We want a small folding camera quadcopter for our gadget range. It's for teenagers and adults who fly indoors and want live 720p video on their phone. It's a cheap product, mostly bought as a gift, so cost counts in every piece. A contract toy moulder will make it for us, 200,000 a year. They assemble by hand with small screwdrivers, and they won't take on a mould with more than two slides.

Ready to fly, with the circles its rotors sweep, it has to stay inside 120 x 120 mm and 35 mm high. Folded for a pocket it can be 55 x 115 x 35 mm at most, with nothing taken off. Keep it under 40 g. It should hover for six minutes on a charge. People will carry a spare battery, so they must be able to swap it without tools, with a pull of no more than 25 N. It folds by hand, but nothing the motors do may fold it in the air.

It will be leant on and mistreated. Standing on a table it should take a 20 N push from above, and a 10 N finger on the power button. That button has to stop the rotors even when the software has hung, and a rotor caught in a curtain mustn't cook its motor. Propellers will break, so the owner has to be able to change them by hand. We'd like to sell clip-on propeller guards later, so leave them something to hold on to.

The designer's answer:

## What 40 g, six minutes and a pocket ask for

I design for 33 g, of which the bought parts take about 20 g. Hover is set at 8 W, so six minutes needs 8 × 0.1 = 0.8 Wh, or 216 mAh at 3.7 V. A 250 mAh cell gives 0.925 / 8 = 0.116 h, or 6.9 minutes, in full. A 200 mAh cell would give 5.5.

The 20 N push puts 5 N on each of four feet. The finger puts 10 N on the key, and the battery's seat must bear a 25 N pull.

## Which way the arms fold

The rotors stand on a 60 mm square with 45 mm propellers, so they sweep 60 + 45 = 105 mm. Each arm turns about a vertical axis at x and y ±18.6, with its rotor 16.1 mm out.

| Choice | Taken | Weighed against it |
|---|---|---|
| Fold | Toward nose and tail: 48 mm wide | Down, on level hinges: the 45 mm blades then stand on edge, over the 35 limit, or lie level and reach over 80 mm both ways |
| Propeller | 45 mm | 55 mm hovers on less power, but folded it leaves 0.7 mm between front and rear tips |
| Drive | Brushed motor, propeller on its shaft | Gears add a pinion, a wheel and a shaft in each pod, 12 pieces; brushless motors need six switches each instead of one |
| Arm lock | Leaf moulded in the floor | Separate springs: at least four more pieces to fit by hand |
| Battery | Box under the belly | Inside: 6.95 mm between floor and board, which a 6 mm cell takes from the video module, and a door is needed |

Folded 100°, the guard lugs of neighbouring pods just meet. The pods then measure 65 mm fore and aft, and the blades, turned lengthwise, make it 101 mm. The upright motors need height anyway, so the battery box uses the room between the feet, from 3.3 to 12.5 mm above the table.

## Lift from a 7 mm motor

At full throttle each rotor should lift 14 g at 27,000 rpm, an estimate to be tested. Four give 56 g, 1.4 times the 40 g limit.

- **Torque:** hover takes 0.37 mN·m at 21,600 rpm, where the four rotors lift 56 × (21.6 / 27)² = 36 g. Full throttle takes 0.37 × (27 / 21.6)² = 0.58 mN·m, against 0.7 rated.
- **Seat:** the can is pushed up against a ring. Four straight ribs at 6.94 mm grip its 7 mm, and the bore is clear between them.
- **Propeller:** a 0.75 mm bore presses on the 0.8 mm shaft. The motor's own bearings carry it.

## A plastic hinge, and a lock moulded in the floor

A post of the upper shell, 3.3 mm across, passes through an eye of 3.44 in the arm's knuckle. Below, a 6 mm spigot of the lower shell enters the knuckle's hollow. The shells trap the arm with 0.17 mm of end float.

In flight the motor's reaction, at most 1.9 mN·m from a stalled motor, presses an arm open against the end of the skirt, because each rotor turns the way its arm folds. A tapered leaf along the end wall, 1.8 to 1.3 mm thick, presses a tooth into a groove of the knuckle. It should hold 20 to 29 mN·m, ten times that reaction, and let go to 1.2 to 1.8 N at the pod.

The knuckle has two grooves at different heights, one for each way of folding. One arm mould therefore serves all four corners.

A foot touches the table 12.7 mm from the hinge, so 5 N gives 64 N·mm. The beam is an inverted channel, 5.9 × 7.6 mm, with 1.1 mm walls and a section modulus of about 26 mm³: 2.5 MPa.

## A battery that pulls off, and a key that always works

Four hooks catch the floor by 0.25 mm. About 16 N of side force in all bends them clear. With a ramp at 33° to the pull and a friction of 0.35, that is 16 × 1.29 = 21 N. Rails beside the hooks lead the pull to two screwed pillars. A guide enters its sleeve before the plug meets its pins, and takes the knocks.

The power key is a tongue of the upper shell over a push switch. The sleeve's rim stands 0.05 mm under the board and backs it. The switch toggles a hardware latch that drops the motors' gate drive, with no firmware in the way. Firmware also cuts all motors when one draws a mean of over 1.4 A for 0.2 s; full throttle takes 1 A and a stall 2.8 A.

Four stalled motors and the electronics draw 11.5 A. Cell, protection strip and plug bear 15 A for 10 s.

## Wires past a moving joint

Two 0.5 mm leads run from each motor's end cap up the foot's spine and along the beam. They leave by a slot beside the eye, with slack, and end in a keyed plug under the board. A soft pad leads the video module's heat into the board's copper. Air enters by the floor and leaves by four slots in the tail.

## Twelve moulds, none with more than two slides

| Piece | Count | Material | Process and what it asks |
|---|---|---|---|
| Upper shell | 1 | ABS | Moulded, one slide for the tail's openings |
| Lower shell | 1 | ABS | Moulded, two slides to free the leaves |
| Nose | 1 | ABS | Moulded along the lens axis, one slide |
| Top panel, top disc, hinge caps | 1, 1, 4 | ABS | Moulded, parting on the dome |
| Arm | 4 | ABS | Moulded, one slide for the guard lug |
| Foot | 4 | ABS | Moulded, no slide |
| Propellers A and B | 2 + 2 | PA6 | Moulded, edges no thinner than 0.28 |
| Battery case, lid | 1, 1 | ABS | Moulded; the parting steps up under the hooks |
| Flight board | 1 | FR4 | Etched, placed and soldered |
| Sensor foam, foam tape | 1, 1 | Foam | Die cut |
| Module cushion | 1 | Silicone | Die cut |

At 200,000 a year moulding is the cheap way to the posts, hooks and leaves, which all come with their parent piece. Motors, cell, camera, video module, switch, connectors and screws are bought.

## Built upside down

1. Glue nose, panel, disc and caps to the upper shell, and turn it over.
2. Fit the camera, then the board with its video module, on two screws.
3. Push a motor into each arm and screw on its foot. Pass the plug through the eye, drop the arm on its post and connect it.
4. Close the lower shell with six screws from below.
5. Press on the propellers and clip in the battery.

For service the six screws open the body, and one more frees a foot. A new motor needs both, since its plug sits under the board.

## Against the brief

| Target | Verdict |
|---|---|
| 120 × 120 × 35 mm flying | Met: 105 × 105 × 31.2 |
| 55 × 115 × 35 mm folded | Met: 48.4 × 101 × 31.2 |
| Under 40 g | 33 g estimated; to be weighed |
| Six minutes' hover | To be tested; 6.9 by sum |
| Battery swap, 25 N at most | No tools; 21 N estimated for the hooks, and the plug's grip comes on top; to be tested, and the hooks' catch cut back if both together pass 25 N |
| Folds by hand, stays open in flight | To be tested |
| 20 N from above | Beam at 2.5 MPa; whole aircraft to be tested |
| 10 N on the key | To be tested |
| Button stops the rotors | Provided in hardware; to be tested |
| Caught rotor | Not met yet: cut provided, but below about half throttle a stall draws under 1.4 A. The limit must fall with the throttle, between what a free and a caught rotor draw, both to be measured; set too low, it would stop the motors in the air |
| Propellers changed by hand | Push fit, no tools; the pull is to be tested |
| Hold for guards | Met: a lug on each pod |
| 720p live video | Bought camera and module; link to be tested |
| Two slides at most | Met: the lower shell has the most, two |
| Hand assembly, 200,000 a year | Screws, snaps, glue and a little soldering; times to be tested |
| Low cost | Not costed; bought parts, moulds and labour must be priced before release |

The weak spots come from my own choices, and stay open:

- **Flight time hangs on mass.** The 8 W go with the 36 g that the rotors lift at 21,600 rpm. At 40 g, hover would take about 8 × (40 / 36)^1.5 = 9.4 W, and the cell would last 5.9 minutes. Six minutes allow 9.25 W, so the aircraft must weigh under about 39.6 g or get a larger cell.
- **The hinge is plastic on plastic.** Its play lets a rotor tilt by about 1°, and wear adds to that. If repeated folding loosens it too far, post and spigot need a closer fit.
- **The leaf stays bent by 0.3 mm** while an arm is open, so its grip may relax. It also depends on friction. Should the hold fall too low after long storage, tooth and groove need a steeper flank.
- **The stall cut needs working firmware.** If that hangs, the button is one way out. Nobody may be near enough to press it, so the microcontroller's watchdog must reset it within 0.2 s, the time that the stall cut takes, and all four motors must stay off until they are started afresh. In flight that drops the aircraft.
- **Seven glued trim pieces** cost hand labour on a cheap product. That has to be weighed against moulding the panel into the upper shell.

The model that follows has neither that watchdog reset nor the limit that falls with the throttle yet. Before release the limit must be worked out from the measured currents, and the motor cut tested with a rotor held, from idle to full throttle and with the firmware hung.

design.py (build123d, millimetres) builds the pieces and their assembly, and ends with product, the parts list, where each made piece names the folder of its shop programs. Its other words: bodies: what moves as one, the first standing still; joins: how the copies of a body hold; joints: a tree, each at 0 in the pose drawn; holds_by: the pair that keeps a setting, or hand, or load; stops: copies that meet at the end of a range; followers: pushed along until they touch; cables: drawn only; order: each copy with the way it comes from, and how far; show: about six seconds of the product at work; limbs: a latch, tab or flap that bends as part of its piece; yearly: how many are made in a year; spec: the ratings, loads, sizes and flows of such a product; drives: what moves each axis; balances: it walks, flies, swims or balances. Part 1 of 2:

FILE: design.py
"""Folding mini camera quadcopter. The nose points to -y, +x is the aircraft's left, the feet stand on z = 0."""

import functools
import math

from build123d import *


# Axes
ROTOR = 30  # x and y of each rotor
HINGE = 18.6  # x and y of each folding hinge
REACH = (ROTOR - HINGE) * math.sqrt(2)
FOLD_FRONT, FOLD_REAR = 119, 127  # one arm alone swings until its pod meets the nose or the tail
STOW = 100
# name: side in x, side in y, heading of the arm, heading of the parked blades, sense of the rotor seen from above
CORNERS = {
    "front left": (1, -1, -45, 50, -1),
    "rear left": (1, 1, 45, 126, 1),
    "rear right": (-1, 1, 135, 52, -1),
    "front right": (-1, -1, -135, 135, 1),
}

# Walls, draft and play of the mouldings
THIN, WALL, STOUT, ROOF = 0.9, 1.0, 1.2, 1.35
DRAFT, RIB_DRAFT = 1.0, 0.5
PLAY, LEAD_IN = 0.1, 0.3

# Upper shell
BELLY, CROWN, DOME_R = 12.5, 26.6, 100
WAIST, END, LOBE_R = 17.3, 15.4, 5.6
FLANK_R, END_R = 5.5, 2.0
BEVEL_W, BEVEL_H = 1.45, 1.7
MOUTH_X, MOUTH_TOP = 11.9, 21.4  # the opening in which an arm swings
HEM_H, HEM_STEP = 0.7, 0.12  # the skirt steps back along its lower edge
POST_D, COLLAR_D, POST_END, HINGE_PLAY = 3.3, 4.0, 14.7, 0.07
HUMP_R, HUMP_Y, HUMP_RISE, TAIL = 5.9, 12.3, 0.8, 16.3
BUTTON_R, BUTTON_SLOT, BUTTON_NECK, BUTTON_ROOT = 3.2, 0.55, 4.9, 15.1
SIGN_R, SIGN_W, SIGN_DEPTH = 2.3, 0.5, 0.15
BUTTON_HINGE_L, BUTTON_HINGE_T, PLUNGER_D, PLUNGER_Y, PLUNGER_GAP = 1.8, 0.7, 1.3, 9.85, 0.15
TAIL_LAMP_X, TAIL_WINDOW, TAIL_WINDOW_Z = 3.4, (2.0, 2.2), 22.0
TAIL_VENT_XS, TAIL_VENT, TAIL_VENT_Z = (7.6, 9.8), (1.1, 5.0), 19.5
WINDOW_W, WINDOW_TOP = 10.2, 22.7  # for the camera, behind the nose

# Trim
PANEL_X, PANEL_Y, PANEL_NOTCH_R, PANEL_NOTCH_Y, PANEL_RISE, PANEL_SINK = 13.4, 12.6, 6.6, 12.9, 0.7, 0.4
PANEL_PEGS = [(sx * 10, y) for sx in (1, -1) for y in (-8, 9.5)]
PEG_D, PEG_L = 1.4, 2.2
PANEL_PEG_HOLE = 1.6  # wide enough for all four pegs at once; the seat locates the panel
CAP_INNER_R, CAP_INNER_AT, CAP_OUTER_R, CAP_W = 2.2, -0.6, 5.2, 5.8
CAP_NOTCH = 2.5
DISC_D, DISC_Y, DISC_GAP = 4.6, -4.9, 0.25

# Nose and camera
NOSE_W, NOSE_FRONT, NOSE_BACK, CHIN, CHIN_R = 16, -17.8, -14.6, 13.9, 4.0
NOSE_BROW_R, NOSE_EDGE_R, NOSE_ROOM_TOP = 2.2, 1.2, 24.9
TONGUE_R, TONGUE_FLARE_Y, TONGUE_RISE = 4.4, -10.4, 1.1
SEAM_W, SEAM_DEPTH = 0.2, 0.1  # round the nose, level with the lens
LENS_Z, BEZEL_D, BEZEL_H, BARREL_D, LENS_D = 18.6, 8.2, 0.6, 6.4, 5.6
HOLDER, HOLDER_FRONT, HOLDER_L, SENSOR_T = 7.6, -15.3, 2.8, 0.8

# Lower shell
FLOOR, FLOOR_INSET, FLOOR_END_R, FLOOR_EDGE = BELLY + WALL, 0.7, 5.0, 0.3
SPIGOT_D, SPIGOT_H, HEAD_ROOM_D = 6.0, 1.7, 3.1
# Detent: a tapered leaf along each end wall presses its tooth into a groove of the knuckle.
# Seated it is bent 0.3 and presses with 1.1 to 1.6 N; over the knuckle it is bent 0.7, at about 1.1% strain. With the hinge's friction an arm lets go at 20 to 29 mN m.
LEAF_ROOT, LEAF_END, LEAF_FACE, LEAF_T, LEAF_TIP_T, LEAF_BOTTOM, LEAF_TOP = 5.8, 17.6, 13.8, 1.8, 1.3, 14.7, 19.1
LEAF_POST, LEAF_BRACE, LEAF_FALL, LEAF_FILLET, LEAF_HEAD = (1.4, 5.0), 3.6, 2.2, 0.7, 15.8
DETENT_AT, DETENT_R, DETENT_FLANK, DETENT_TILT = 208, 4.22, 35, 27  # angle from the arm and radius of the seated tooth's centre; the flank that holds is the steeper
TOOTH_R, TOOTH_H, TOOTH_SPLIT, GROOVE_R = 0.25, 2.4, 17.2, 0.15  # arms that fold one way use a groove under the split, the others one above it
PRELOAD, TOOTH_OFFSET = 0.32, 0.06  # the tooth rides its flank, and so holds the beam against its stop
PILLARS, PILLAR_END = [(sx * 13.1, -0.8) for sx in (1, -1)], 1.4  # between the battery's hooks; a screw ties each to the board and the upper shell
RAIL_X, RAIL_Y, RAIL_H, CROSS_RIB_H = 13.1, 11.0, 2.8, 2.0
RESTS, REST_LIP = [(sx * 8.1, y) for sx in (1, -1) for y in (-6.0, 5.6)], 0.7  # under the video module's edges
FLOOR_VENTS, FLOOR_VENT = [(sx * 14.4, y) for sx in (1, -1) for y in (-9.0, -5.2, 3.6, 7.4)], (1.2, 2.8)

# Arm: the hinge is the origin, the pod lies along +x
BEAM_W, BEAM_TOP, BEAM_BOTTOM, CHANNEL_W, SPINE_GAP = 5.9, 21.2, 13.6, 3.7, 4.1
KNUCKLE_R, KNUCKLE_SIDE_R, KNUCKLE_EDGE = 4.35, 4.05, 0.7  # a little oval, so that the detent's leaf rests when the arm is folded
WIRE_SLOT_W, WIRE_SLOT_AT = 1.7, 120
POD_D = 9.2
POD_BOTTOM, POD_TOP = 6.6, 22.3
BORE_D, GRIP_D = 7.06, 6.94  # seat of a 7 mm coreless motor: clear at the top, and tight over four straight ribs
GRIP_RIBS, GRIP_RIB_W = (45, 125), 0.4
RING_TOP, RING_D, RING_HOLE, STAY_W = 26.1, 6.8, 4.2, 2.2
SLOT_W, SLOT_TOP = 1.7, 14.6
LUG_W, LUG_TOP, LUG_BOTTOM, LUG_OUT, LUG_TONGUE_W = 4.6, 20.9, 16.3, 5.5, 2.4
BOSS_D, FOOT_SCREW, LEDGE_X, LEDGE_GAP = 3.1, (8.1, 0.4), 11.9, 1.8

# Foot
FOOT_W, FOOT_HEEL, FOOT_TOE, SOLE_R = 4.0, -5.2, 3.9, 1.3
FOOT_CURVE = [(-2.9, 0), (-0.4, 1.2), (2.0, 3.8), (FOOT_TOE, POD_BOTTOM)]
STRAP_Z, STRAP_END, CAP_PLAY = 14.8, 5.9, 0.2

# Coreless motor and propeller
MOTOR_D, MOTOR_L, MOTOR_CAP, MOTOR_NOSE_D = 7, 15.7, 1.0, 2.5  # size 716: 16.7 over can and end cap
MOTOR_FACE = RING_TOP - STOUT
MOTOR_SEAT = MOTOR_FACE - MOTOR_L - MOTOR_CAP
SHAFT_D, SHAFT_OUT = 0.8, 5.0
HUB_BOTTOM, HUB_TOP, HUB_D, HUB_NECK_D, HUB_VENT = 26.4, 31.2, 4.1, 3.3, 0.5
HUB_BORE = 0.75  # the trade's push-on bore for a 0.8 mm shaft
PROP_R, PROP_PITCH, BLADE_Z, BLADE_CAMBER, ROOT_SLOPE = 22.5, 19, 28.9, 0.9, 0.5  # the camber is 5% of the widest chord
BLADE_T, BLADE_EDGE_T, ROOT_SWELL, TIP_THINNING = 0.78, 0.28, 0.3, 0.25  # as thin as PA6 fills
PROP_STUFF = "PA6"
# radius, leading edge, trailing edge
BLADE = [(1.0, 1.1, -1.1), (4, 2.0, -2.1), (8, 3.0, -3.6), (11, 3.45, -4.4), (14, 3.6, -4.75), (17, 3.4, -4.5), (19, 3.0, -3.95),
         (20.5, 2.4, -3.2), (21.5, 1.7, -2.4), (22.2, 0.8, -1.45), (PROP_R, 0.0, -0.6)]

# Battery module
CASE_W, CASE_FRONT, CASE_REAR, CASE_BOTTOM, CASE_TOP, CASE_R = 24, -15.3, 16.3, 3.3, BELLY - 0.05, 0.8
CASE_WALL, LID_T = 1.1, STOUT
CASE_Y = (CASE_FRONT + CASE_REAR) / 2
TAB_YS, TAB_W, TAB_H = (-9.5, 4.0), 4.6, 2.5
BARB, BARB_RAMP = 0.3, 33  # its reach, and its underside's angle to the pull; 6 N bend a front hook clear and 2 N a rear one
VENT, VENT_X, VENT_YS = (1.5, 3.2), 5.8, (6.7, 9.7, 12.6)
CELL_T, CELL_W, CELL_L, TERRACE_L, CELL_FRONT = 6.0, 20, 25, 2, -13.2  # pouch cell 602025
TERRACE_T, CELL_TAB_X, CELL_TAB = 0.4, 5.5, (2.0, 0.15)
STRIP_W, STRIP_L, STRIP_T, STRIP_TOP, CRADLE_X = 17, 4, 1.8, CASE_TOP - LID_T - PLAY, 2.2
TAPE, TAPE_T, FOAM_R = (12, 9), 0.5, 1.0
PLUG_AT, PLUG_FLOAT = (0, 12.4), 0.15
PLUG_W, PLUG_DEPTH, HEADER_H, HEADER_WALL, PLUG_IN, PLUG_PITCH, PLUG_PIN, PLUG_PIN_HOLE = 5.4, 3.4, 4.6, 0.5, 3.0, 2.0, 1.0, 1.2
BATTERY_PADS = [(PLUG_AT[0] + k * PLUG_PITCH / 2, PLUG_AT[1]) for k in (-1, 1)]  # plus, minus
# The lid's guide runs in the lower shell's sleeve, 3.5 ahead of the plug: it centres the pack, and takes its knocks and its tilt
GUIDE_W, GUIDE_FRONT, GUIDE_REAR, GUIDE_TOP, GUIDE_LEAD = 8.1, 8.6, 14.15, 19.4, 0.5

# Flight board and Wi-Fi module
BOARD_W, BOARD_L, BOARD_T, BOARD_Z, BOARD_R = 30, 21.2, 0.8, 20.45, 1.0
BOARD_TAIL_W, BOARD_REAR = 18, 13.9  # the narrow end between the rear motors' leads
BOARD_TOP = BOARD_Z + BOARD_T
BOARD_SCREWS, BOARD_HOLE = [(-6.7, 11.5), (6.7, 11.5)], 1.6
SWITCH, SWITCH_H, SWITCH_TRAVEL = (3.0, 2.5), 1.6, 0.15
BARO_AT, FOAM, FOAM_T = (-6.0, 2.6), 4.5, 4.0
# Motor connector: two poles at 1.2 pitch, pressed in toward the board, to the outline of the Pico-EZmate 78171 header
SOCKET, SOCKET_H, SOCKET_WALL, SOCKET_PITCH, SOCKET_GRIP = (4.2, 4.5), 1.5, 0.4, 1.2, 0.03
SOCKETS = {name: (sx * 10.7, sy * 5.9) for name, (sx, sy, *_) in CORNERS.items()}
HEAD_LAMP_AT = (12.9, -9.5)  # behind each front arm's opening
VIDEO_PADS = [(-6.8 + 1.7 * k, -9.4) for k in range(4)]  # supply, ground, send, receive
AERIAL_PAD = (7.2, -9.5)
LEAD_D, LEAD_HOLE, RIBBON_T = 0.5, 0.6, 0.2
WIFI_W, WIFI_L, WIFI_Y, WIFI_T, CUSHION_T, CUSHION_SQUEEZE = 16, 15, -0.2, 0.8, 2.0, 0.2
WIFI_TOP = BOARD_Z - CUSHION_T + CUSHION_SQUEEZE

# Tapping screws 1.4 x 5 in hinges, pillars and feet and 1.4 x 4 in the board
SCREW_D, SCREW_L, BOARD_SCREW_L, SCREW_HEAD_D, SCREW_HEAD_H = 1.4, 5, 4, 2.7, 1.16
PILOT_D, TIP_ROOM, CLEAR_D = 1.1, 0.55, 1.6

ABOVE, BELOW, AHEAD, ASTERN, LEFT, RIGHT = (0, 0, 1), (0, 0, -1), (0, -1, 0), (0, 1, 0), (1, 0, 0), (-1, 0, 0)
UP = (Align.CENTER, Align.CENTER, Align.MIN)
DOWN = (Align.CENTER, Align.CENTER, Align.MAX)
HINGES = [Location((sx * HINGE, sy * HINGE, 0), (0, 0, heading)) for sx, sy, heading, _, _ in CORNERS.values()]


def lean(height, angle=DRAFT):
    return height * math.tan(math.radians(angle))


def dome_z(x, y, rise=0.0):
    return CROWN - DOME_R + math.sqrt((DOME_R + rise) ** 2 - x * x - y * y)


def level(z):
    return Plane.XY.offset(z)


def dome(rise=0.0):
    """The ball whose cap is the body's back, grown by rise."""
    with BuildPart() as ball:
        with Locations((0, 0, CROWN - DOME_R)):
            Sphere(DOME_R + rise, rotation=(0, 90, 0))
    return ball.part


def prism(plan, bottom, top, taper=0.0):
    """A plan drawn on z = 0, carried from one height to another and narrowing on its way."""
    with BuildPart() as block:
        with BuildSketch(level(bottom)):
            add(plan)
        extrude(amount=abs(top - bottom), dir=(0, 0, 1 if top > bottom else -1), taper=taper)
    return block.part


def pin(d, root, tip, taper=RIB_DRAFT):
    """A drafted round post or core pin on the z axis, d across at its tip."""
    with BuildPart() as post:
        with BuildSketch(Plane.XZ):
            Polygon((0, root), (d / 2 + lean(abs(tip - root), taper), root), (d / 2, tip), (0, tip), align=None)
        revolve(axis=Axis.Z)
    return post.part


def pilot(mouth, grip):
    """The core pin of a tapping screw's hole, which runs up from its mouth."""
    return pin(PILOT_D - lean(grip), mouth, mouth + grip + TIP_ROOM, 0.6)


def pad(plan, rise, edge, bottom=BELLY, taper=0.0):
    """A plan raised over the dome, with a rounded edge."""
    with BuildPart() as raised:
        add(prism(plan, bottom, CROWN + 2, taper))
        add(dome(rise), mode=Mode.INTERSECT)
        if edge:
            fillet(raised.faces().filter_by(GeomType.SPHERE).edges(), edge)
    return raised.part


# ---------------------------------------------------------------- Body


@functools.cache
def body_plan(inset=0.0, end_r=END_R):
    """Four round lobes, joined by hollow flanks and ends."""
    hinge = Vector(HINGE, HINGE)
    flank = Vector(WAIST + FLANK_R, HINGE - math.sqrt((LOBE_R + FLANK_R) ** 2 - (WAIST + FLANK_R - HINGE) ** 2))
    end = Vector(HINGE - math.sqrt((LOBE_R + end_r) ** 2 - (END + end_r - HINGE) ** 2), END + end_r)
    a, tip, b = (hinge + way.normalized() * (LOBE_R - inset) for way in (flank - hinge, hinge, end - hinge))
    with BuildSketch() as plan:
        with BuildLine():
            side = Line((WAIST - inset, 0), (WAIST - inset, flank.Y))
            TangentArc(side @ 1, a, tangent=(0, 1))
            ThreePointArc(a, tip, b)
            wall = Line((0, END - inset), (end.X, END - inset))
            TangentArc(wall @ 1, b, tangent=(1, 0))
            Polyline(side @ 0, (0, 0), wall @ 0)
        make_face()
        mirror(about=Plane.YZ)
        mirror(about=Plane.XZ)
    return plan.sketch


@functools.cache
def hull(inset=0.0, drop=0.0):
    """The body's outer form: drafted skirts, a domed back and a bevel all round."""
    with BuildPart() as form:
        add(pad(body_plan(inset), -drop, 0, taper=DRAFT))
        back = form.faces().filter_by(GeomType.SPHERE)[0]
        shrink = 1 - 0.4 * inset
        chamfer(back.edges(), BEVEL_W * shrink, BEVEL_H * shrink, reference=back)
    return form.part


def hump_plan(inset=0.0):
    with BuildSketch() as plan:
        with Locations((0, HUMP_Y)):
            Circle(HUMP_R - inset)
            Rectangle(2 * (HUMP_R - inset), 2 * HUMP_R, align=(Align.CENTER, Align.MIN))
        split(bisect_by=Plane.XZ.offset(inset - TAIL), keep=Keep.TOP)
        fillet(plan.vertices().group_by(Axis.Y)[-1], 1.6 - inset)
    return plan.sketch


def mouth_plan(grow=0.0):
    """Where the skirt is left away: from the arm's open stop round to the end wall."""
    side = (BEAM_W / 2 + lean(BEAM_BOTTOM - BELLY, RIB_DRAFT) + grow) / math.sqrt(2)  # drafted like the beam, which so lies on it from top to bottom
    corner = [(HINGE + side, HINGE - side), (HINGE + side + 6, HINGE - side + 6), (HINGE + side + 6, HINGE + 8),
              (MOUTH_X - grow, HINGE + 8), (MOUTH_X - grow, END - 2), (END - 0.5, END - 2)]
    with BuildSketch() as plan:
        Polygon(*corner, align=None)
        mirror(about=Plane.YZ)
        mirror(about=Plane.XZ)
    return plan.sketch


def window_plan(grow=0.0):
    with BuildSketch() as plan:
        with Locations((0, -END)):
            Rectangle(WINDOW_W + 2 * (lean(WINDOW_TOP - BELLY) + grow), 4)
    return plan.sketch


def panel_plan(grow=0.0):
    """Two round-ended legs and a bridge between the nose's tongue and the button's hump."""
    r = (PANEL_X - PANEL_NOTCH_R) / 2
    leg = Vector(PANEL_X - r, PANEL_Y - r)
    notch = Vector(0, PANEL_NOTCH_Y)
    turn = leg + (notch - leg).normalized() * (r + grow)
    with BuildSketch() as plan:
        with BuildLine():
            front = CenterArc((0, DISC_Y), PANEL_NOTCH_R - grow, 90, -90)
            Line(front @ 1, (PANEL_NOTCH_R - grow, -leg.Y))
            toe = CenterArc((leg.X, -leg.Y), r + grow, 180, 180)
            outer = Line(toe @ 1, (PANEL_X + grow, leg.Y))
            TangentArc(outer @ 1, turn, tangent=(0, 1))
            rear = TangentArc((0, notch.Y - (notch - turn).length), turn, tangent=(1, 0))
            Line(rear @ 0, front @ 0)
        make_face()
        mirror(about=Plane.YZ)
    return plan.sketch


def lead_way_plan():
    """Over each knuckle and inward from it, where the roof is thin to let the motor's leads turn."""
    with BuildSketch() as plan:
        with Locations(*HINGES), Locations((-2.4, 0)):
            SlotCenterToCenter(2.6, 6.4)
    return plan.sketch


@functools.cache
def shell_room():
    """All that the upper shell covers, with the seats of the four knuckles and the bay under the button."""
    with BuildPart() as room:
        add(prism(body_plan(WALL), BELLY, MOUTH_TOP, DRAFT))
        chamfer(room.faces().sort_by(Axis.Z)[-1].edges(), KNUCKLE_EDGE + PLAY)
        add(hull(WALL, ROOF))
        add(hull(WALL + 0.02, WALL) & prism(lead_way_plan(), MOUTH_TOP - 1, CROWN, DRAFT))
        add(pad(hump_plan(WALL), HUMP_RISE - THIN, 0, taper=RIB_DRAFT))
    return room.part


def button_plan(grow=0.0):
    """The key is a tongue of the shell, joined to the hump at its rear."""
    with BuildSketch() as plan:
        with Locations((0, HUMP_Y)):
            Circle(BUTTON_R + grow)
            Rectangle(BUTTON_NECK + 2 * grow, HUMP_R, align=(Align.CENTER, Align.MIN))
        split(bisect_by=Plane.XZ.offset(-BUTTON_ROOT), keep=Keep.TOP)
    return plan.sketch


def facing(y):
    """A plane across the body; its x and y are the product's x and z, and it looks forward."""
    return Plane.XZ.offset(-y)


def tail_openings():
    """Two windows for the tail lamps, and four slots by which warm air leaves."""
    with BuildPart() as openings:
        with BuildSketch(facing(END - WALL - 0.3)):
            with Locations((TAIL_LAMP_X, TAIL_WINDOW_Z)):
                RectangleRounded(*TAIL_WINDOW, 0.5)
            with Locations(*[(x, TAIL_VENT_Z) for x in TAIL_VENT_XS]):
                SlotOverall(TAIL_VENT[1], TAIL_VENT[0], rotation=90)
            mirror(about=Plane.YZ)
        extrude(amount=-3)
    return openings.part


def power_sign_plan():
    with BuildSketch() as plan:
        with Locations((0, HUMP_Y)):
            Circle(SIGN_R + SIGN_W / 2)
            Circle(SIGN_R - SIGN_W / 2, mode=Mode.SUBTRACT)
            Rectangle(SIGN_R * 1.3, 2 * SIGN_R, align=(Align.CENTER, Align.MIN), mode=Mode.SUBTRACT)
            Rectangle(SIGN_W, SIGN_R + SIGN_W, align=(Align.CENTER, Align.MIN))
    return plan.sketch


@functools.cache
def make_upper_shell():
    with BuildPart() as inside:  # pivot posts and board bosses
        with Locations(*HINGES):
            add(pin(POST_D - 0.1, CROWN, POST_END))
        chamfer(inside.edges().group_by(Axis.Z)[0], LEAD_IN)
        with Locations(*HINGES):
            add(pin(COLLAR_D, CROWN, BEAM_TOP + HINGE_PLAY))
        with Locations(*BOARD_SCREWS, *PILLARS):
            add(pin(BOSS_D, CROWN, BOARD_TOP))
    with BuildSketch() as hem:
        Rectangle(4 * HINGE, 4 * HINGE)
        add([body_plan(HEM_STEP), hump_plan(HEM_STEP)], mode=Mode.SUBTRACT)
    with BuildSketch() as neck:
        add(button_plan(BUTTON_SLOT / 2))
        split(bisect_by=facing(BUTTON_ROOT - BUTTON_HINGE_L), keep=Keep.BOTTOM)
    with BuildPart() as shell:
        add(hull())
        add(pad(hump_plan(), HUMP_RISE, 1.1, taper=RIB_DRAFT))
        add(prism(hem.sketch, BELLY, BELLY + HEM_H), mode=Mode.SUBTRACT)
        add(shell_room(), mode=Mode.SUBTRACT)
        add(prism(mouth_plan(), BELLY, MOUTH_TOP, RIB_DRAFT), mode=Mode.SUBTRACT)
        add(prism(window_plan(), BELLY, WINDOW_TOP, DRAFT), mode=Mode.SUBTRACT)
        add(tail_openings(), mode=Mode.SUBTRACT)
        add([p & dome(-0.6) for p in inside.solids()])
        with Locations(*HINGES):  # the hinge cap alone roofs the lobe's tip
            add(prism(bar_plan(CAP_NOTCH, LOBE_R + 1, CAP_W - 0.8), MOUTH_TOP, CROWN), mode=Mode.SUBTRACT)
        # Seat of the top panel
        add(prism(panel_plan(PLAY), MOUTH_TOP, CROWN + 1) - dome(-PANEL_SINK), mode=Mode.SUBTRACT)
        # Power key: cut free but for its root, which is thinned from below, with its sign and the plunger over the switch
        add(pad(neck.sketch, HUMP_RISE - BUTTON_HINGE_T, 0, bottom=MOUTH_TOP), mode=Mode.SUBTRACT)
        add(prism(button_plan(BUTTON_SLOT) - button_plan(), MOUTH_TOP, CROWN + 2), mode=Mode.SUBTRACT)
        add(prism(power_sign_plan(), MOUTH_TOP, CROWN + 2) - dome(HUMP_RISE - SIGN_DEPTH), mode=Mode.SUBTRACT)
        with Locations((0, PLUNGER_Y)):
            add(pin(PLUNGER_D, dome_z(0, PLUNGER_Y, HUMP_RISE - THIN / 2), BOARD_TOP + SWITCH_H + PLUNGER_GAP))
        # Holes for the trim's pegs
        with Locations(*[(x, y, CROWN + 1) for x, y in PANEL_PEGS]):
            Cylinder(PANEL_PEG_HOLE / 2, 5, align=DOWN, mode=Mode.SUBTRACT)
        with Locations((0, DISC_Y, CROWN + 1)):
            Cylinder(PEG_D / 2 + 0.03, 5, align=DOWN, mode=Mode.SUBTRACT)
        with Locations(*HINGES), Locations((0, 0, dome_z(HINGE, HINGE) - PEG_L - 0.3)):
            Cylinder(PEG_D / 2 + 0.03, 5, align=UP, mode=Mode.SUBTRACT)
        # Pilots for the tapping screws
        with Locations(*HINGES):
            add(pilot(POST_END, SCREW_L - THIN), mode=Mode.SUBTRACT)
        with Locations(*BOARD_SCREWS):
            add(pilot(BOARD_TOP, BOARD_SCREW_L - BOARD_T), mode=Mode.SUBTRACT)
        with Locations(*PILLARS):
            add(pilot(BOARD_TOP, SCREW_L - PILLAR_END - BOARD_T), mode=Mode.SUBTRACT)
    return shell.part


@functools.cache
def make_top_panel():
    with BuildPart() as panel:
        add(pad(panel_plan(), PANEL_RISE, 0.45))
        add(dome(0.02 - PANEL_SINK), mode=Mode.SUBTRACT)
        with Locations(*[(x, y, dome_z(x, y, 0.1)) for x, y in PANEL_PEGS]):
            Cylinder(PEG_D / 2, PEG_L - 0.4, align=DOWN)
    return panel.part


@functools.cache
def make_hinge_cap():
    """Drawn on the rear left lobe; the other three are turned about the body's middle."""
    place = Location((HINGE, HINGE, 0), (0, 0, 45))
    with BuildSketch() as plan:
        with BuildLine():
            corner = (math.sqrt(CAP_OUTER_R**2 - (CAP_W / 2) ** 2), CAP_W / 2)
            rim = ThreePointArc(corner, (CAP_OUTER_R, 0), (corner[0], -corner[1]))
            heel = CenterArc((CAP_INNER_AT, 0), CAP_INNER_R, 97, 166)
            Line(rim @ 0, heel @ 0)
            Line(rim @ 1, heel @ 1)
        make_face()
        fillet(plan.vertices().group_by(Axis.X)[-1], 0.9)
    with BuildPart() as cap:
        add(pad(plan.sketch.moved(place), THIN, 0.45, bottom=MOUTH_TOP + 0.05))
        add(hull().moved(Location((0, 0, 0.02))), mode=Mode.SUBTRACT)
        with Locations((HINGE, HINGE, dome_z(HINGE, HINGE) - PEG_L)):
            Cylinder(PEG_D / 2, PEG_L + 0.4, align=UP)
    return cap.part


@functools.cache
def make_top_disc():
    with BuildSketch() as plan:
        with Locations((0, DISC_Y)):
            Circle(DISC_D / 2)
    with BuildPart() as disc:
        add(pad(plan.sketch, TONGUE_RISE, 0.4))
        add(dome(0.02), mode=Mode.SUBTRACT)
        with Locations((0, DISC_Y, dome_z(0, DISC_Y, 0.4))):
            Cylinder(PEG_D / 2, PEG_L, align=DOWN)
    return disc.part


def nose_front(inset, top):
    with BuildSketch() as front:
        with Locations((0, CHIN + inset)):
            Rectangle(NOSE_W - 2 * inset, top - CHIN - inset, align=(Align.CENTER, Align.MIN))
        fillet(front.vertices().group_by(Axis.Y)[0], CHIN_R - inset)
    return front.sketch


def nose_room(wall):
    """The hollow behind the nose's face, rounded under the brow."""
    with BuildPart() as room:
        with BuildSketch(facing(NOSE_FRONT + wall)):
            add(nose_front(wall + STOUT - WALL, NOSE_ROOM_TOP + WALL - wall))
        extrude(amount=-4)
        fillet(room.faces().sort_by(Axis.Y)[0].edges().sort_by(Axis.Z)[-1], NOSE_BROW_R - wall)
    return room.part


@functools.cache
def make_nose():
    with BuildSketch() as plan:
        with BuildLine():
            side = FilletPolyline((TONGUE_R, DISC_Y), (TONGUE_R, TONGUE_FLARE_Y), (NOSE_W / 2, NOSE_BACK), (NOSE_W / 2, NOSE_FRONT), radius=2)
            Line(side @ 1, (0, NOSE_FRONT))
            CenterArc((0, DISC_Y), TONGUE_R, 0, 90)
            mirror(about=Plane.YZ)
        make_face()
    with BuildPart() as nose:
        add(pad(plan.sketch, TONGUE_RISE, 0, bottom=CHIN))
        with BuildSketch(facing(NOSE_FRONT)):
            add(nose_front(0, CROWN + 2))
        extrude(amount=NOSE_FRONT, mode=Mode.INTERSECT)
        face = nose.faces().filter_by(Plane.XZ).sort_by(Axis.Y)[0]
        fillet(face.edges().sort_by(Axis.Z)[-1], NOSE_BROW_R)
        face = nose.faces().filter_by(Plane.XZ).sort_by(Axis.Y)[0]
        fillet(face.edges().sort_by(Axis.Z)[0], NOSE_EDGE_R)
        add(hull().moved(Location((0, -0.02, 0.02))), mode=Mode.SUBTRACT)
        add(nose_room(WALL), mode=Mode.SUBTRACT)
        with BuildSketch(level(LENS_Z - SEAM_W / 2)):  # seam
            with Locations((0, NOSE_FRONT)):
                Rectangle(2 * NOSE_W, 8)
            with Locations((0, NOSE_FRONT + SEAM_DEPTH)):
                RectangleRounded(NOSE_W - 2 * SEAM_DEPTH, 8, NOSE_EDGE_R - SEAM_DEPTH, align=(Align.CENTER, Align.MIN), mode=Mode.SUBTRACT)
        extrude(amount=SEAM_W, mode=Mode.SUBTRACT)
        with BuildSketch(facing(NOSE_FRONT + SEAM_DEPTH)):
            with Locations((0, LENS_Z)):
                Circle(BEZEL_D / 2)
        extrude(amount=SEAM_DEPTH)
        with BuildSketch(facing(NOSE_FRONT)):  # bezel
            with Locations((0, LENS_Z)):
                Circle(BEZEL_D / 2)
        extrude(amount=BEZEL_H, taper=35)
        with BuildSketch(facing(NOSE_FRONT + WALL)):  # two cheeks pass the shell's window and hold the camera
            with Locations((0, LENS_Z)), GridLocations(WINDOW_W - PLAY - STOUT, 0, 2, 1):
                Rectangle(STOUT, HOLDER)
        extrude(amount=-2.9)
        with Locations(facing(NOSE_FRONT)), Locations((0, LENS_Z)):
            Cylinder(BARREL_D / 2 + 0.05, 4, mode=Mode.SUBTRACT)
        with Locations((0, DISC_Y, CROWN)):
            Cylinder(DISC_D / 2 + DISC_GAP, 4, mode=Mode.SUBTRACT)
    return nose.part


def vee_plan(depth, radius):
    """The leaf's tooth, and the knuckle's groove: a wedge with a rounded tip that points at the hinge. Drawn in the arm's axes, for an arm that folds anticlockwise."""
    apex, half = TOOTH_R / math.sin(math.radians(DETENT_FLANK)), lean(depth, DETENT_FLANK)
    with BuildSketch() as plan:
        Polygon((-apex, 0), (depth - apex, -half), (depth - apex, half), align=None)
        fillet(plan.vertices().sort_by(Axis.X)[0], radius)
    return plan.sketch.moved(Rotation(0, 0, DETENT_AT) * Location((DETENT_R, 0, 0), (0, 0, DETENT_TILT)))


def tooth_bottom(side):
    return LEAF_BOTTOM if side > 0 else TOOTH_SPLIT + 0.2


def leaf(side):
    """Drawn at the rear left hinge, and unbent, so that its tooth reaches into the knuckle by its preload."""
    post, heel, back, tip = LEAF_ROOT - LEAF_POST[0], LEAF_FACE - LEAF_POST[1], LEAF_FACE - LEAF_T, LEAF_FACE - LEAF_TIP_T
    with BuildSketch() as plan:  # the tip's back is cut away, to clear the skirt
        Polygon((post, heel), (post + LEAF_BRACE, heel), (post + LEAF_BRACE, heel + STOUT), (LEAF_ROOT, heel + STOUT), (LEAF_ROOT, back), (LEAF_HEAD, tip),
                (LEAF_END - 1.1, tip), (LEAF_END, LEAF_FACE - 0.1), (LEAF_END, LEAF_FACE), (post, LEAF_FACE), align=None)
        fillet(plan.vertices().filter_by_position(Axis.X, LEAF_ROOT - PLAY, LEAF_ROOT + PLAY), LEAF_FILLET)
    with BuildPart() as tooth:  # its top is ramped for closing the shell
        bottom = tooth_bottom(side)
        with BuildSketch(level(bottom)):
            add(vee_plan(2.4, TOOTH_R).moved(Pos(-TOOTH_OFFSET, PRELOAD) * HINGES[1]))
            with Locations((LEAF_END, LEAF_FACE - 0.1)):
                Rectangle(4, 4, align=(Align.MAX, Align.MIN), mode=Mode.INTERSECT)
        extrude(amount=TOOTH_H)
        point = tooth.part.bounding_box().max.Y
        with BuildSketch(Plane.YZ):
            Polygon((point + 0.05, bottom + TOOTH_H - 0.8), (point + 0.05, bottom + TOOTH_H), (point - 0.9, bottom + TOOTH_H), align=None)
        extrude(amount=2 * HINGE, mode=Mode.SUBTRACT)
    with BuildPart() as spring:
        add(prism(plan.sketch, FLOOR, LEAF_TOP, RIB_DRAFT))
        add(tooth.part)
        with BuildSketch(Plane.YZ):  # the post slopes down under the board's wires
            Polygon((heel, LEAF_TOP - LEAF_FALL), (back - LEAF_FILLET, LEAF_TOP), (heel, LEAF_TOP), align=None)
        extrude(amount=HINGE, mode=Mode.SUBTRACT)
        with BuildSketch(facing(back - LEAF_FILLET - PLAY)) as gap:  # frees the leaf from the floor
            draft = lean(LEAF_HEAD - LEAF_ROOT, RIB_DRAFT)
            Polygon((LEAF_ROOT, FLOOR + draft), (LEAF_HEAD, FLOOR), (2 * HINGE, FLOOR), (2 * HINGE, LEAF_BOTTOM), (LEAF_HEAD, LEAF_BOTTOM),
                    (LEAF_ROOT, LEAF_BOTTOM - draft), align=None)
            fillet(gap.vertices().group_by(Axis.X)[0], 0.45)
        extrude(amount=-HINGE, mode=Mode.SUBTRACT)
    return spring.part


def leaves():
    """A leaf at each hinge, mirrored to the nose and to the right."""
    springs = []
    for sx, sy, *_ in CORNERS.values():
        spring = leaf(sx * sy)
        spring = spring if sx > 0 else spring.mirror(Plane.YZ)
        springs.append(spring if sy > 0 else spring.mirror(Plane.XZ))
    return springs


def guide_plan(grow=0.0):
    with BuildSketch() as plan:
        with Locations((0, (GUIDE_FRONT + GUIDE_REAR) / 2)):
            RectangleRounded(GUIDE_W + 2 * grow, GUIDE_REAR - GUIDE_FRONT + 2 * grow, 0.7 + grow)
    return plan.sketch


def tab_places():
    return [(sx * (CASE_W - CASE_WALL) / 2, y) for sx in (1, -1) for y in TAB_YS]


def module_rest():
    """Carries the video module's edge, which is its origin, and keeps it in place by a ramped lip."""
    seat = WIFI_TOP - WIFI_T
    with BuildPart() as rest:
        with BuildSketch(Plane.XZ):
            Polygon((-1.1, FLOOR), (1.1, FLOOR), (1.0, seat + REST_LIP), (0.4, seat + REST_LIP), (0.05, seat + 0.25), (0.05, seat), (-1.0, seat), align=None)
        extrude(amount=WALL, both=True)
        add(prism(bar_plan(-2, 2, WALL), FLOOR, BOARD_Z, RIB_DRAFT), mode=Mode.INTERSECT)
    return rest.part


@functools.cache
def make_lower_shell():
    """Traps the four knuckles and seats the battery. Each leaf holds its arm open; rails carry the hooks' pull to the pillars."""
    with BuildPart() as spigot:
        with Locations((0, 0, FLOOR)):
            Cylinder(SPIGOT_D / 2, SPIGOT_H, align=UP)
        chamfer(spigot.edges().sort_by(Axis.Z)[-1], LEAD_IN)
    with BuildSketch() as plan:
        add(body_plan(WALL + PLAY))
        add(hump_plan(WALL + PLAY))
        add(body_plan(FLOOR_INSET, FLOOR_END_R) & mouth_plan(-PLAY))
        add(body_plan(HEM_STEP) & window_plan(-PLAY))
        for x, y in tab_places():  # slots for the battery's tabs
            with Locations((x - math.copysign(0.3, x), y)):
                RectangleRounded(CASE_WALL + 0.7, TAB_W + 6 * PLAY, 0.25, mode=Mode.SUBTRACT)
        with Locations(*FLOOR_VENTS):
            SlotOverall(FLOOR_VENT[1], FLOOR_VENT[0], rotation=90, mode=Mode.SUBTRACT)
    with BuildSketch() as rails:
        with GridLocations(2 * RAIL_X, 0, 2, 1):
            Rectangle(WALL, 2 * RAIL_Y)
    with BuildPart() as shell:
        add(prism(plan.sketch, BELLY, FLOOR))
        rim = shell.faces().sort_by(Axis.Z)[-1].outer_wire().edges()
        chamfer([e for e in rim if abs(e.center().Y) > END - 0.5 and abs(e.center().X) > MOUTH_X and e.geom_type == GeomType.CIRCLE], FLOOR_EDGE)
        with Locations(*HINGES):
            add(spigot.part)
        add(leaves())
        with Locations((0, 0.02 - END + HEM_STEP, FLOOR)):  # sill under the camera and the nose's cheeks
            Box(WINDOW_W - PLAY, WALL, LENS_Z - HOLDER / 2 - FLOOR - 0.05, align=(Align.CENTER, Align.MIN, Align.MIN))
        with Locations((0, -LEAF_FACE, FLOOR)), GridLocations(2 * LEAF_ROOT - LEAF_POST[0], 0, 2, 1):  # the front leaves' posts are tied to the sill, and to each other
            Box(LEAF_POST[0], WALL, LEAF_BOTTOM - FLOOR, align=UP)
        with Locations((0, LEAF_POST[1] - LEAF_FACE - STOUT / 2)):
            add(prism(bar_plan(-LEAF_ROOT, LEAF_ROOT, STOUT), FLOOR, FLOOR + CROSS_RIB_H, RIB_DRAFT))
        add(prism(rails.sketch, FLOOR, FLOOR + RAIL_H, RIB_DRAFT))
        with Locations((0, PILLARS[0][1])):
            add(prism(bar_plan(-RAIL_X, RAIL_X, WALL), FLOOR, FLOOR + CROSS_RIB_H, RIB_DRAFT))
        with Locations(*[Location((x, y, 0), (0, 0, 0 if x > 0 else 180)) for x, y in RESTS]):
            add(module_rest())
        # Pillars, hollow for their screws
        with Locations(*PILLARS):
            add(pin(HEAD_ROOM_D + 2 * THIN, FLOOR, BOARD_Z))
            add(pin(HEAD_ROOM_D, BELLY, BOARD_Z - PILLAR_END), mode=Mode.SUBTRACT)
            add(cone(CLEAR_D / 2, BELLY, CLEAR_D / 2, BOARD_Z), mode=Mode.SUBTRACT)
        # Sleeve for the battery's guide, round the header, with a funnel below; its rim backs the board under the switch
        add(prism(guide_plan(PLAY + THIN - 0.02), FLOOR, BOARD_Z - 0.05, RIB_DRAFT))
        add(prism(guide_plan(PLAY), BELLY, BOARD_Z, RIB_DRAFT), mode=Mode.SUBTRACT)
        with BuildSketch(level(BELLY)):
            add(guide_plan(PLAY + GUIDE_LEAD))
        with BuildSketch(level(FLOOR)):
            add(guide_plan())
        loft(mode=Mode.SUBTRACT)
        with Locations(*HINGES):
            with Locations((0, 0, POST_END)):
                Cylinder(POST_D / 2, 2, align=UP, mode=Mode.SUBTRACT)
            with Locations(Plane(origin=(0, 0, BELLY), z_dir=(0, 0, -1)).location):
                CounterBoreHole(CLEAR_D / 2, HEAD_ROOM_D / 2, POST_END - THIN - BELLY, 4)
    return shell.part


# ---------------------------------------------------------------- Arm


def pod_r(z):
    return POD_D / 2 - lean(abs(BEAM_BOTTOM - z), RIB_DRAFT)


def cone(r_bottom, bottom, r_top, top):
    with BuildPart() as body:
        with BuildSketch(Plane.XZ):
            Polygon((0, bottom), (r_bottom, bottom), (r_top, top), (0, top), align=None)
        revolve(axis=Axis.Z)
    return body.part


def bar_plan(x0, x1, width):
    with BuildSketch() as plan:
        with Locations((x0, 0)):
            Rectangle(x1 - x0, width, align=(Align.MIN, Align.CENTER))
    return plan.sketch


def motor_bore():
    """Four narrow ribs without draft grip the 7 mm can above the slots, and keep it from turning; the wall gives between them."""
    mouth = BORE_D / 2 + lean(POD_TOP - POD_BOTTOM, RIB_DRAFT)
    with BuildPart() as bore:
        with BuildSketch(Plane.YZ):
            Polygon((0, POD_BOTTOM), (mouth + 0.15, POD_BOTTOM), (mouth, POD_BOTTOM + 0.4), (BORE_D / 2, POD_TOP), (BORE_D / 2, MOTOR_FACE), (0, MOTOR_FACE), align=None)
        revolve(axis=Axis.Z)
        with BuildSketch(Plane.XZ) as rib:
            Polygon((mouth, SLOT_TOP - 1), (POD_D / 2, SLOT_TOP - 1), (POD_D / 2, POD_TOP), (GRIP_D / 2, POD_TOP), (GRIP_D / 2, SLOT_TOP), align=None)
        ribs = extrude(rib.sketch, amount=GRIP_RIB_W / 2, both=True, mode=Mode.PRIVATE)
        with Locations(*[Rotation(0, 0, way * angle) for angle in GRIP_RIBS for way in (1, -1)]):
            add(ribs, mode=Mode.SUBTRACT)
    return bore.part


@functools.cache
def make_arm():
    """Knuckle, beam and motor pod in one; the same moulding serves all four corners."""
    deck = BEAM_TOP - WALL
    shoulder = BEAM_TOP - KNUCKLE_EDGE
    with BuildPart() as cage:  # four stays carry the ring against which the motor is pushed
        with BuildSketch(Plane.XZ):
            with BuildLine():
                FilletPolyline((pod_r(POD_TOP), POD_TOP), (pod_r(RING_TOP), RING_TOP), (RING_D / 2 - 0.5, RING_TOP), radius=0.7)
                Polyline((RING_D / 2 - 0.5, RING_TOP), (RING_D / 2 - 0.5, POD_TOP), (pod_r(POD_TOP), POD_TOP))
            make_face()
        revolve(axis=Axis.Z)
        with BuildSketch(level(POD_TOP)):
            Rectangle(2 * POD_D, STAY_W + 0.2)
            Rectangle(STAY_W + 0.2, 2 * POD_D)
        extrude(amount=RING_TOP - POD_TOP, taper=3, mode=Mode.INTERSECT)
        with Locations((0, 0, MOTOR_FACE)):
            Cylinder(RING_D / 2, STOUT, align=UP)
    with BuildPart() as lug:  # takes the clip of a propeller guard: a hood on two round-ended legs, over a tongue with a lip
        with BuildSketch(Plane.YZ) as hood:
            with Locations((0, LUG_TOP)):
                Rectangle(LUG_W, LUG_TOP - LUG_BOTTOM, align=(Align.CENTER, Align.MAX))
            with Locations((0, LUG_TOP - WALL)):
                Rectangle(LUG_W - 1.5, LUG_TOP - LUG_BOTTOM, align=(Align.CENTER, Align.MAX), mode=Mode.SUBTRACT)
            fillet(hood.vertices().group_by(Axis.Y)[0], 0.35)
        extrude(amount=LUG_OUT)
        with BuildSketch(Plane.XZ):
            Polygon((0, LUG_BOTTOM), (LUG_OUT - 0.6, LUG_BOTTOM), (LUG_OUT, LUG_BOTTOM + 1.6), (LUG_OUT, LUG_TOP), (0, LUG_TOP), align=None)
        revolve(axis=Axis.Z, mode=Mode.INTERSECT)
    with BuildPart() as tongue:
        top, bottom, out = LUG_TOP - 1.6, LUG_BOTTOM - 0.8, LUG_OUT - 0.3
        with BuildSketch(Plane.YZ) as outline:
            with Locations((0, top)):
                Rectangle(LUG_TONGUE_W, top - bottom, align=(Align.CENTER, Align.MAX))
            fillet(outline.vertices().group_by(Axis.Y)[0], 0.7)
        extrude(amount=LUG_OUT)
        with BuildSketch(Plane.XZ):
            Polygon((0, bottom), (out - 0.4, bottom), (out, top - 0.5), (out - 0.25, top - 0.4), (out - 0.25, top), (0, top), align=None)
        revolve(axis=Axis.Z, mode=Mode.INTERSECT)
    with BuildPart() as hollow:  # the way of the motor's leads, open below
        add(cone(SPIGOT_D / 2 + HINGE_PLAY, BEAM_BOTTOM, SPIGOT_D / 2 + HINGE_PLAY - lean(deck - BEAM_BOTTOM, RIB_DRAFT), deck))
        add(prism(bar_plan(0, REACH, CHANNEL_W), BEAM_BOTTOM, deck, RIB_DRAFT))
        add(prism(bar_plan(0, REACH, SPINE_GAP + 2 * lean(BEAM_BOTTOM - POD_BOTTOM, RIB_DRAFT)), POD_BOTTOM, BEAM_BOTTOM, RIB_DRAFT))
        with Locations(FOOT_SCREW):
            add(pin(BOSS_D, deck, STRAP_Z + WALL), mode=Mode.SUBTRACT)
        with BuildSketch(level(STRAP_Z + WALL)):
            with Locations(FOOT_SCREW):
                Rectangle(BOSS_D - 0.3, CHANNEL_W, align=(Align.CENTER, Align.MIN))
            with Locations((LEDGE_X, 0)), GridLocations(0, LEDGE_GAP + 2, 1, 2):  # two ledges take the landing from the foot's spine
                Rectangle(WALL, 2)
        extrude(amount=BEAM_TOP - STRAP_Z, taper=-RIB_DRAFT, mode=Mode.SUBTRACT)
    with BuildPart() as arm:
        for z, grow in ((BEAM_BOTTOM, lean(TOOTH_SPLIT - BEAM_BOTTOM)), (shoulder, lean(TOOTH_SPLIT - shoulder)), (BEAM_TOP, -KNUCKLE_EDGE)):
            with BuildSketch(level(z)):
                Ellipse(KNUCKLE_R + grow, KNUCKLE_SIDE_R + grow)
        loft(ruled=True)
        add(prism(bar_plan(1.5, REACH, BEAM_W), BEAM_BOTTOM, BEAM_TOP, RIB_DRAFT))
        with Locations((REACH, 0)):
            add(cone(pod_r(POD_BOTTOM), POD_BOTTOM, POD_D / 2, BEAM_BOTTOM))
            add(cone(POD_D / 2, BEAM_BOTTOM, pod_r(POD_TOP), POD_TOP))
            add(cage.part)
            add([lug.part, tongue.part])
        add(hollow.part, mode=Mode.SUBTRACT)
        with Locations((REACH, 0)):
            add(motor_bore(), mode=Mode.SUBTRACT)
            add(cone(RING_HOLE / 2, MOTOR_FACE, RING_HOLE / 2, RING_TOP), mode=Mode.SUBTRACT)
            with PolarLocations(0, 3, -90, 270):
                add(prism(bar_plan(2, POD_D, SLOT_W + 0.15), POD_BOTTOM, SLOT_TOP, RIB_DRAFT), mode=Mode.SUBTRACT)
        # Eye for the post, with a slot for the leads of a left and of a right arm
        with BuildSketch(level(deck)):
            Circle(POST_D / 2 + HINGE_PLAY)
            with Locations(Rotation(0, 0, WIRE_SLOT_AT), Rotation(0, 0, -WIRE_SLOT_AT)):
                add(bar_plan(0, SPIGOT_D / 2 - 0.05, WIRE_SLOT_W))
        extrude(amount=WALL, mode=Mode.SUBTRACT)
        # Grooves of the detent, one for each way of folding
        groove = vee_plan(1.0, GROOVE_R)
        add(prism(groove, BEAM_BOTTOM, TOOTH_SPLIT, RIB_DRAFT), mode=Mode.SUBTRACT)
        add(prism(groove, BEAM_TOP, TOOTH_SPLIT, RIB_DRAFT).mirror(Plane.XZ), mode=Mode.SUBTRACT)
        with Locations(FOOT_SCREW):
            add(pilot(STRAP_Z + WALL, SCREW_L - WALL), mode=Mode.SUBTRACT)
    return arm.part


SPINE_FACE = -MOTOR_D / 2 + 0.05


def foot_side():
    top = STRAP_Z + WALL
    with BuildSketch(Plane.XZ) as side:
        with BuildLine():
            curve = Spline(*FOOT_CURVE, tangents=((1, 0), (0.55, 0.84)))
            heel = FilletPolyline(curve @ 0, (FOOT_HEEL, 0), (FOOT_HEEL - lean(top, RIB_DRAFT), top), radius=SOLE_R)
            Polyline(heel @ 1, (SPINE_FACE - lean(top - POD_BOTTOM, RIB_DRAFT), top), (SPINE_FACE, POD_BOTTOM), curve @ 1)
        make_face()
    return side.sketch


@functools.cache
def foot_hollow():
    with BuildPart() as hollow:
        with BuildSketch(Plane.XZ):
            with BuildLine():
                curve = Spline((-3.2, WALL), (-1.05, 2.0), (1.2, 4.45), (2.3, POD_BOTTOM - 0.5), tangents=((1, 0), (0.55, 0.84)))
                Polyline(curve @ 1, (2.45, BEAM_TOP), (FOOT_HEEL + WALL - 0.05 - lean(BEAM_TOP, RIB_DRAFT), BEAM_TOP), (FOOT_HEEL + WALL - 0.05, 1.6), (FOOT_HEEL + 1.5, WALL), curve @ 0)
            make_face()
        extrude(amount=FOOT_W, both=True)
        add(prism(bar_plan(-8, 8, FOOT_W - 2 * STOUT), BEAM_TOP, 0, RIB_DRAFT), mode=Mode.INTERSECT)
    return hollow.part

@functools.cache
def make_foot():
    """Closes the pod and the beam from below, and backs the motor's end cap. The rotor's axis is its origin."""
    neck = CHANNEL_W - 0.12
    with BuildPart() as foot:
        extrude(foot_side(), amount=FOOT_W, both=True)
        add(prism(bar_plan(-8, 8, FOOT_W), STRAP_Z + WALL, -1, RIB_DRAFT), mode=Mode.INTERSECT)
        sides = foot.faces().sort_by(Axis.Y)
        fillet([e for f in (sides[0], sides[-1]) for e in f.edges() if e.bounding_box().min.Z < POD_BOTTOM - 1], 0.4)
        with Locations((0, 0, BEAM_BOTTOM - 2 * PLAY)), GridLocations(0, neck + FOOT_W, 1, 2):  # the neck enters the beam's channel
            Box(4 * POD_D, FOOT_W, FOOT_W, align=UP, mode=Mode.SUBTRACT)
        with BuildSketch(level(POD_BOTTOM)):  # plug, with a key in each of the pod's slots
            Circle(MOTOR_D / 2 - 0.03)
        extrude(amount=MOTOR_SEAT - CAP_PLAY - POD_BOTTOM)
        with BuildSketch(level(POD_BOTTOM)):
            with PolarLocations(0, 3, -90, 270):
                add(bar_plan(2, pod_r(POD_BOTTOM) - 0.15, SLOT_W))
        extrude(amount=0.75)
        with BuildSketch(level(STRAP_Z)):  # strap in the beam's channel
            add(bar_plan(STRAP_END - REACH, FOOT_HEEL + 0.5, neck))
            with Locations((FOOT_SCREW[0] - REACH, FOOT_SCREW[1])):
                Circle(CLEAR_D / 2, mode=Mode.SUBTRACT)
        extrude(amount=WALL)
        add(foot_hollow(), mode=Mode.SUBTRACT)
    return foot.part


# ---------------------------------------------------------------- Rotor


def camber_z(r, v):
    """Height of the blade's middle surface at radius r, v ahead of the radial line: pitched, and arched across the chord."""
    slope = ROOT_SLOPE / (1 + (r * 2 * math.pi * ROOT_SLOPE / PROP_PITCH) ** 4) ** 0.25
    arch = v + 0.5 * r / PROP_R
    return BLADE_Z + slope * v - BLADE_CAMBER * (arch / 6) ** 2


def blade(hand):
    """Lofted through cambered aerofoils, thickest at a third of the chord and thin at both edges."""
    fullness = ((0, 0), (0.1, 0.66), (0.35, 1), (0.7, 0.76), (1, 0))  # along the chord from the leading edge
    sections = []
    for r, lead, trail in BLADE:
        thick = BLADE_T + ROOT_SWELL * (1 - r / PROP_R) ** 3 - TIP_THINNING * (r / PROP_R) ** 12
        points = [(lead + (trail - lead) * along, (BLADE_EDGE_T + (thick - BLADE_EDGE_T) * full) / 2) for along, full in fullness]
        with BuildSketch(Plane.YZ.offset(r)) as section:
            with BuildLine():
                lower, upper = (Spline(*[(hand * v, camber_z(r, v) + side * half) for v, half in points]) for side in (-1, 1))
                Line(lower @ 0, upper @ 0)
                Line(lower @ 1, upper @ 1)
            make_face()
        sections.append(section.sketch)
    with BuildPart() as wing:
        loft(sections)
    return wing.part


def propeller(hand):
    """hand: 1 turns anticlockwise seen from above, -1 clockwise."""
    wing = blade(hand)
    with BuildPart() as prop:
        with BuildSketch(Plane.XZ):
            equator = HUB_TOP - HUB_D / 2
            with BuildLine():
                crown = CenterArc((0, equator), HUB_D / 2, 90, -90 - math.degrees(math.acos(HUB_NECK_D / HUB_D)))
                Polyline(crown @ 1, (HUB_NECK_D / 2 - 0.05, HUB_BOTTOM), (0, HUB_BOTTOM), crown @ 0)
            make_face()
        revolve(axis=Axis.Z)
        with PolarLocations(0, 2):
            add(wing)
        add(cone(HUB_BORE / 2, HUB_BOTTOM, HUB_BORE / 2, MOTOR_FACE + SHAFT_OUT), mode=Mode.SUBTRACT)
        add(cone(HUB_BORE / 2 + 0.2, HUB_BOTTOM, HUB_BORE / 2, HUB_BOTTOM + 0.3), mode=Mode.SUBTRACT)
        add(cone(HUB_VENT / 2, HUB_BOTTOM, HUB_VENT / 2, HUB_TOP + 1), mode=Mode.SUBTRACT)
    return prop.part


@functools.cache
def make_propeller_a():
    return propeller(-1)


@functools.cache
def make_propeller_b():
    return propeller(1)


def make_motor_can():
    """The front face of the can is the origin."""
    with BuildPart() as can:
        Cylinder(MOTOR_D / 2, MOTOR_L, align=DOWN)
        fillet(can.edges().filter_by(GeomType.CIRCLE), 0.35)
        Cylinder(MOTOR_NOSE_D / 2, 0.5, align=UP)
        with Locations((0, 0, 0.5)):
            Hole(SHAFT_D / 2 + 0.02, MOTOR_L - 1)
    return can.part


def make_motor_cap():
    with BuildPart() as cap:
        with Locations((0, 0, -MOTOR_L)):
            Cylinder(MOTOR_D / 2 - 0.15, MOTOR_CAP, align=DOWN)
    return cap.part


def make_motor_shaft():
    with BuildPart() as shaft:
        with Locations((0, 0, SHAFT_OUT)):
            Cylinder(SHAFT_D / 2, SHAFT_OUT + MOTOR_L - 1.6, align=DOWN)
        chamfer(shaft.edges().sort_by(Axis.Z)[-1], 0.1)
    return shaft.part


# ---------------------------------------------------------------- Battery module


def case_plan(inset=0.0):
    with BuildSketch() as plan:
        with Locations((0, CASE_Y)):
            RectangleRounded(CASE_W - 2 * inset, CASE_REAR - CASE_FRONT - 2 * inset, max(CASE_R - inset, 0.3))
    return plan.sketch


def hook():
    """Rises from the side wall and catches over the lower shell's floor; its ramped underside draws the case home, and lets go to a firm pull."""
    face, ramp = CASE_WALL / 2, FLOOR - 0.04
    with BuildPart() as tab:
        with BuildSketch(Plane.XZ):
            Polygon((-face, CASE_TOP), (face, CASE_TOP), (face, ramp), (face + BARB, ramp + lean(BARB, 90 - BARB_RAMP)), (face + BARB, FLOOR + 0.55),
                    (face - 0.1, CASE_TOP + TAB_H), (-face, CASE_TOP + TAB_H), align=None)
        extrude(amount=TAB_W / 2, both=True)
    return tab.part


@functools.cache
def make_battery_case():
    with BuildPart() as case:
        add(prism(case_plan(), CASE_TOP, CASE_BOTTOM, DRAFT))
        fillet(case.faces().sort_by(Axis.Z)[0].edges(), 0.5)
        add(prism(case_plan(CASE_WALL), CASE_TOP, CASE_BOTTOM + WALL, DRAFT), mode=Mode.SUBTRACT)
        for x, y in tab_places():
            with Locations(Location((x, y, 0), (0, 0, 0 if x > 0 else 180))):
                add(hook())
        with BuildSketch(level(CASE_BOTTOM + WALL)):  # ribs in the end walls carry the lid
            with Locations((0, CASE_Y)), GridLocations(CASE_W - 4.6, CASE_REAR - CASE_FRONT - 2 * CASE_WALL - 0.2, 2, 2):
                Rectangle(WALL, 0.9)
        extrude(amount=CASE_TOP - LID_T - CASE_BOTTOM - WALL, taper=RIB_DRAFT)
        with BuildSketch(level(CASE_BOTTOM + WALL)):  # cradle under the protection strip, which takes the plug's push
            with Locations((0, CASE_REAR - CASE_WALL / 2)), GridLocations(2 * CRADLE_X, 0, 2, 1):
                Rectangle(ROOF, CASE_REAR - CASE_WALL / 2 - CELL_FRONT - CELL_L - PLAY, align=(Align.CENTER, Align.MAX))
        extrude(amount=STRIP_TOP - STRIP_T - CASE_BOTTOM - WALL, taper=RIB_DRAFT)
        near, middle, far = VENT_YS
        with BuildSketch(level(CASE_BOTTOM)):
            with Locations(*[(x, CASE_Y + way * y) for way in (1, -1) for x, y in [(0, middle), *((sx * VENT_X, y) for sx in (1, -1) for y in (near, far))]]):
                RectangleRounded(*VENT, 0.5)
        extrude(amount=WALL, mode=Mode.SUBTRACT)
    return case.part


@functools.cache
def make_battery_lid():
    """Traps the protection strip, and stands back from the side walls, so that they can give under the hooks."""
    with BuildPart() as guide:  # three walls round the plug, open to the rear
        add(prism(guide_plan(), CASE_TOP, GUIDE_TOP, RIB_DRAFT))
        top = GUIDE_TOP - 2 * GUIDE_LEAD
        with BuildSketch(level(top)):
            add(guide_plan(PLAY))
        extrude(amount=2 * GUIDE_LEAD, mode=Mode.SUBTRACT)
        with BuildSketch(level(top)):
            add(guide_plan(-lean(top - CASE_TOP, RIB_DRAFT)))
        with BuildSketch(level(GUIDE_TOP)):
            add(guide_plan(-GUIDE_LEAD))
        loft()
        with BuildSketch(level(CASE_TOP)), Locations((0, GUIDE_FRONT + ROOF)):
            Rectangle(PLUG_W + 2 * PLUG_FLOAT, 2 * PLUG_DEPTH, align=(Align.CENTER, Align.MIN))
        extrude(amount=GUIDE_TOP - CASE_TOP, taper=-RIB_DRAFT, mode=Mode.SUBTRACT)
    with BuildPart() as lid:
        with BuildSketch(level(CASE_TOP - LID_T)):
            add(case_plan(CASE_WALL + PLAY))
            with Locations((0, CASE_Y)), GridLocations(CASE_W - 2 * CASE_WALL, 0, 2, 1):
                Rectangle(1.3, CASE_REAR - CASE_FRONT - 5, mode=Mode.SUBTRACT)
            with Locations((0, PLUG_AT[1] - PLUG_DEPTH / 2 - PLUG_FLOAT)):
                Rectangle(PLUG_W + 2 * PLUG_FLOAT, 2 * PLUG_DEPTH, align=(Align.CENTER, Align.MIN), mode=Mode.SUBTRACT)
        extrude(amount=LID_T)
        add(guide.part)
    return lid.part


CELL_Z = CASE_BOTTOM + WALL + TAPE_T


def make_cell():
    with BuildPart() as cell:
        Box(CELL_W, CELL_L - TERRACE_L, CELL_T, align=(Align.CENTER, Align.MIN, Align.MIN))
        fillet(cell.edges().filter_by(Axis.Y), 0.3 * CELL_T)
        fillet(cell.faces().sort_by(Axis.Y)[0].edges(), 0.7)
        with Locations((0, CELL_L, 0)):  # the sealed end
            Box(STRIP_W - 2, TERRACE_L, TERRACE_T, align=(Align.CENTER, Align.MAX, Align.MIN))
    return cell.part


def make_cell_tab():
    """One at each pole: it rises from the pouch's sealed end to the protection strip."""
    with BuildPart() as tab:
        Box(*CELL_TAB, STRIP_TOP - STRIP_T - CELL_Z - TERRACE_T, align=(Align.CENTER, Align.MAX, Align.MIN))
    return tab.part


def make_protection_strip():
    """A small board with its parts below, under tape; the plug is soldered to its top, which is the origin."""
    with BuildPart() as strip:
        Box(STRIP_W, STRIP_L, STRIP_T, align=DOWN)
        fillet(strip.edges().filter_by(Axis.Z), 0.5)
    return strip.part


def make_foam_tape():
    with BuildPart() as tape:
        with BuildSketch():
            RectangleRounded(*TAPE, FOAM_R)
        extrude(amount=TAPE_T)
    return tape.part


def make_battery_plug():
    """Two sprung sockets in a keyed body; its seat on the protection strip is the origin."""
    mouth, nose = BOARD_Z - HEADER_H - STRIP_TOP, 2 * HEADER_WALL + PLAY
    with BuildPart() as plug:
        Box(PLUG_W, PLUG_DEPTH, mouth - 0.2, align=UP)
        Box(PLUG_W - nose, PLUG_DEPTH - nose, mouth + PLUG_IN, align=UP)
        chamfer(plug.faces().sort_by(Axis.Z)[-1].edges(), LEAD_IN)
        with Locations((0, -PLUG_DEPTH / 2, 0)):  # key
            Box(0.9, nose, mouth + PLUG_IN - 0.5, align=(Align.CENTER, Align.MIN, Align.MIN))
        with Locations((0, 0, mouth + PLUG_IN)), GridLocations(PLUG_PITCH, 0, 2, 1):
            Hole(PLUG_PIN / 2, PLUG_IN + 0.5)
    return plug.part


def make_battery_header():
    """Hangs from the board's underside, which is its origin."""
    with BuildPart() as header:
        Box(PLUG_W, PLUG_DEPTH, HEADER_H, align=DOWN)
        with Locations((0, 0, PLUG_IN + 0.2 - HEADER_H)):
            Box(PLUG_W - 2 * HEADER_WALL, PLUG_DEPTH - 2 * HEADER_WALL, HEADER_H, align=DOWN, mode=Mode.SUBTRACT)
        chamfer(header.faces().sort_by(Axis.Z)[0].inner_wires()[0].edges(), 0.2)
        with Locations((0, 0, PLUG_IN + 0.2 - HEADER_H)):  # keyway
            Box(1.1, PLUG_DEPTH, HEADER_H, align=(Align.CENTER, Align.MAX, Align.MAX), mode=Mode.SUBTRACT)
        with Locations((0, 0, BOARD_T + 0.6)), GridLocations(PLUG_PITCH, 0, 2, 1):
            Cylinder(PLUG_PIN / 2, BOARD_T + HEADER_H + 0.2, align=DOWN)
    return header.part


# ---------------------------------------------------------------- Electronics


def board_plan():
    with BuildSketch() as plan:
        Rectangle(BOARD_W, BOARD_L)
        Rectangle(BOARD_TAIL_W, BOARD_REAR, align=(Align.CENTER, Align.MIN))
        fillet(plan.vertices(), BOARD_R)
    return plan.sketch
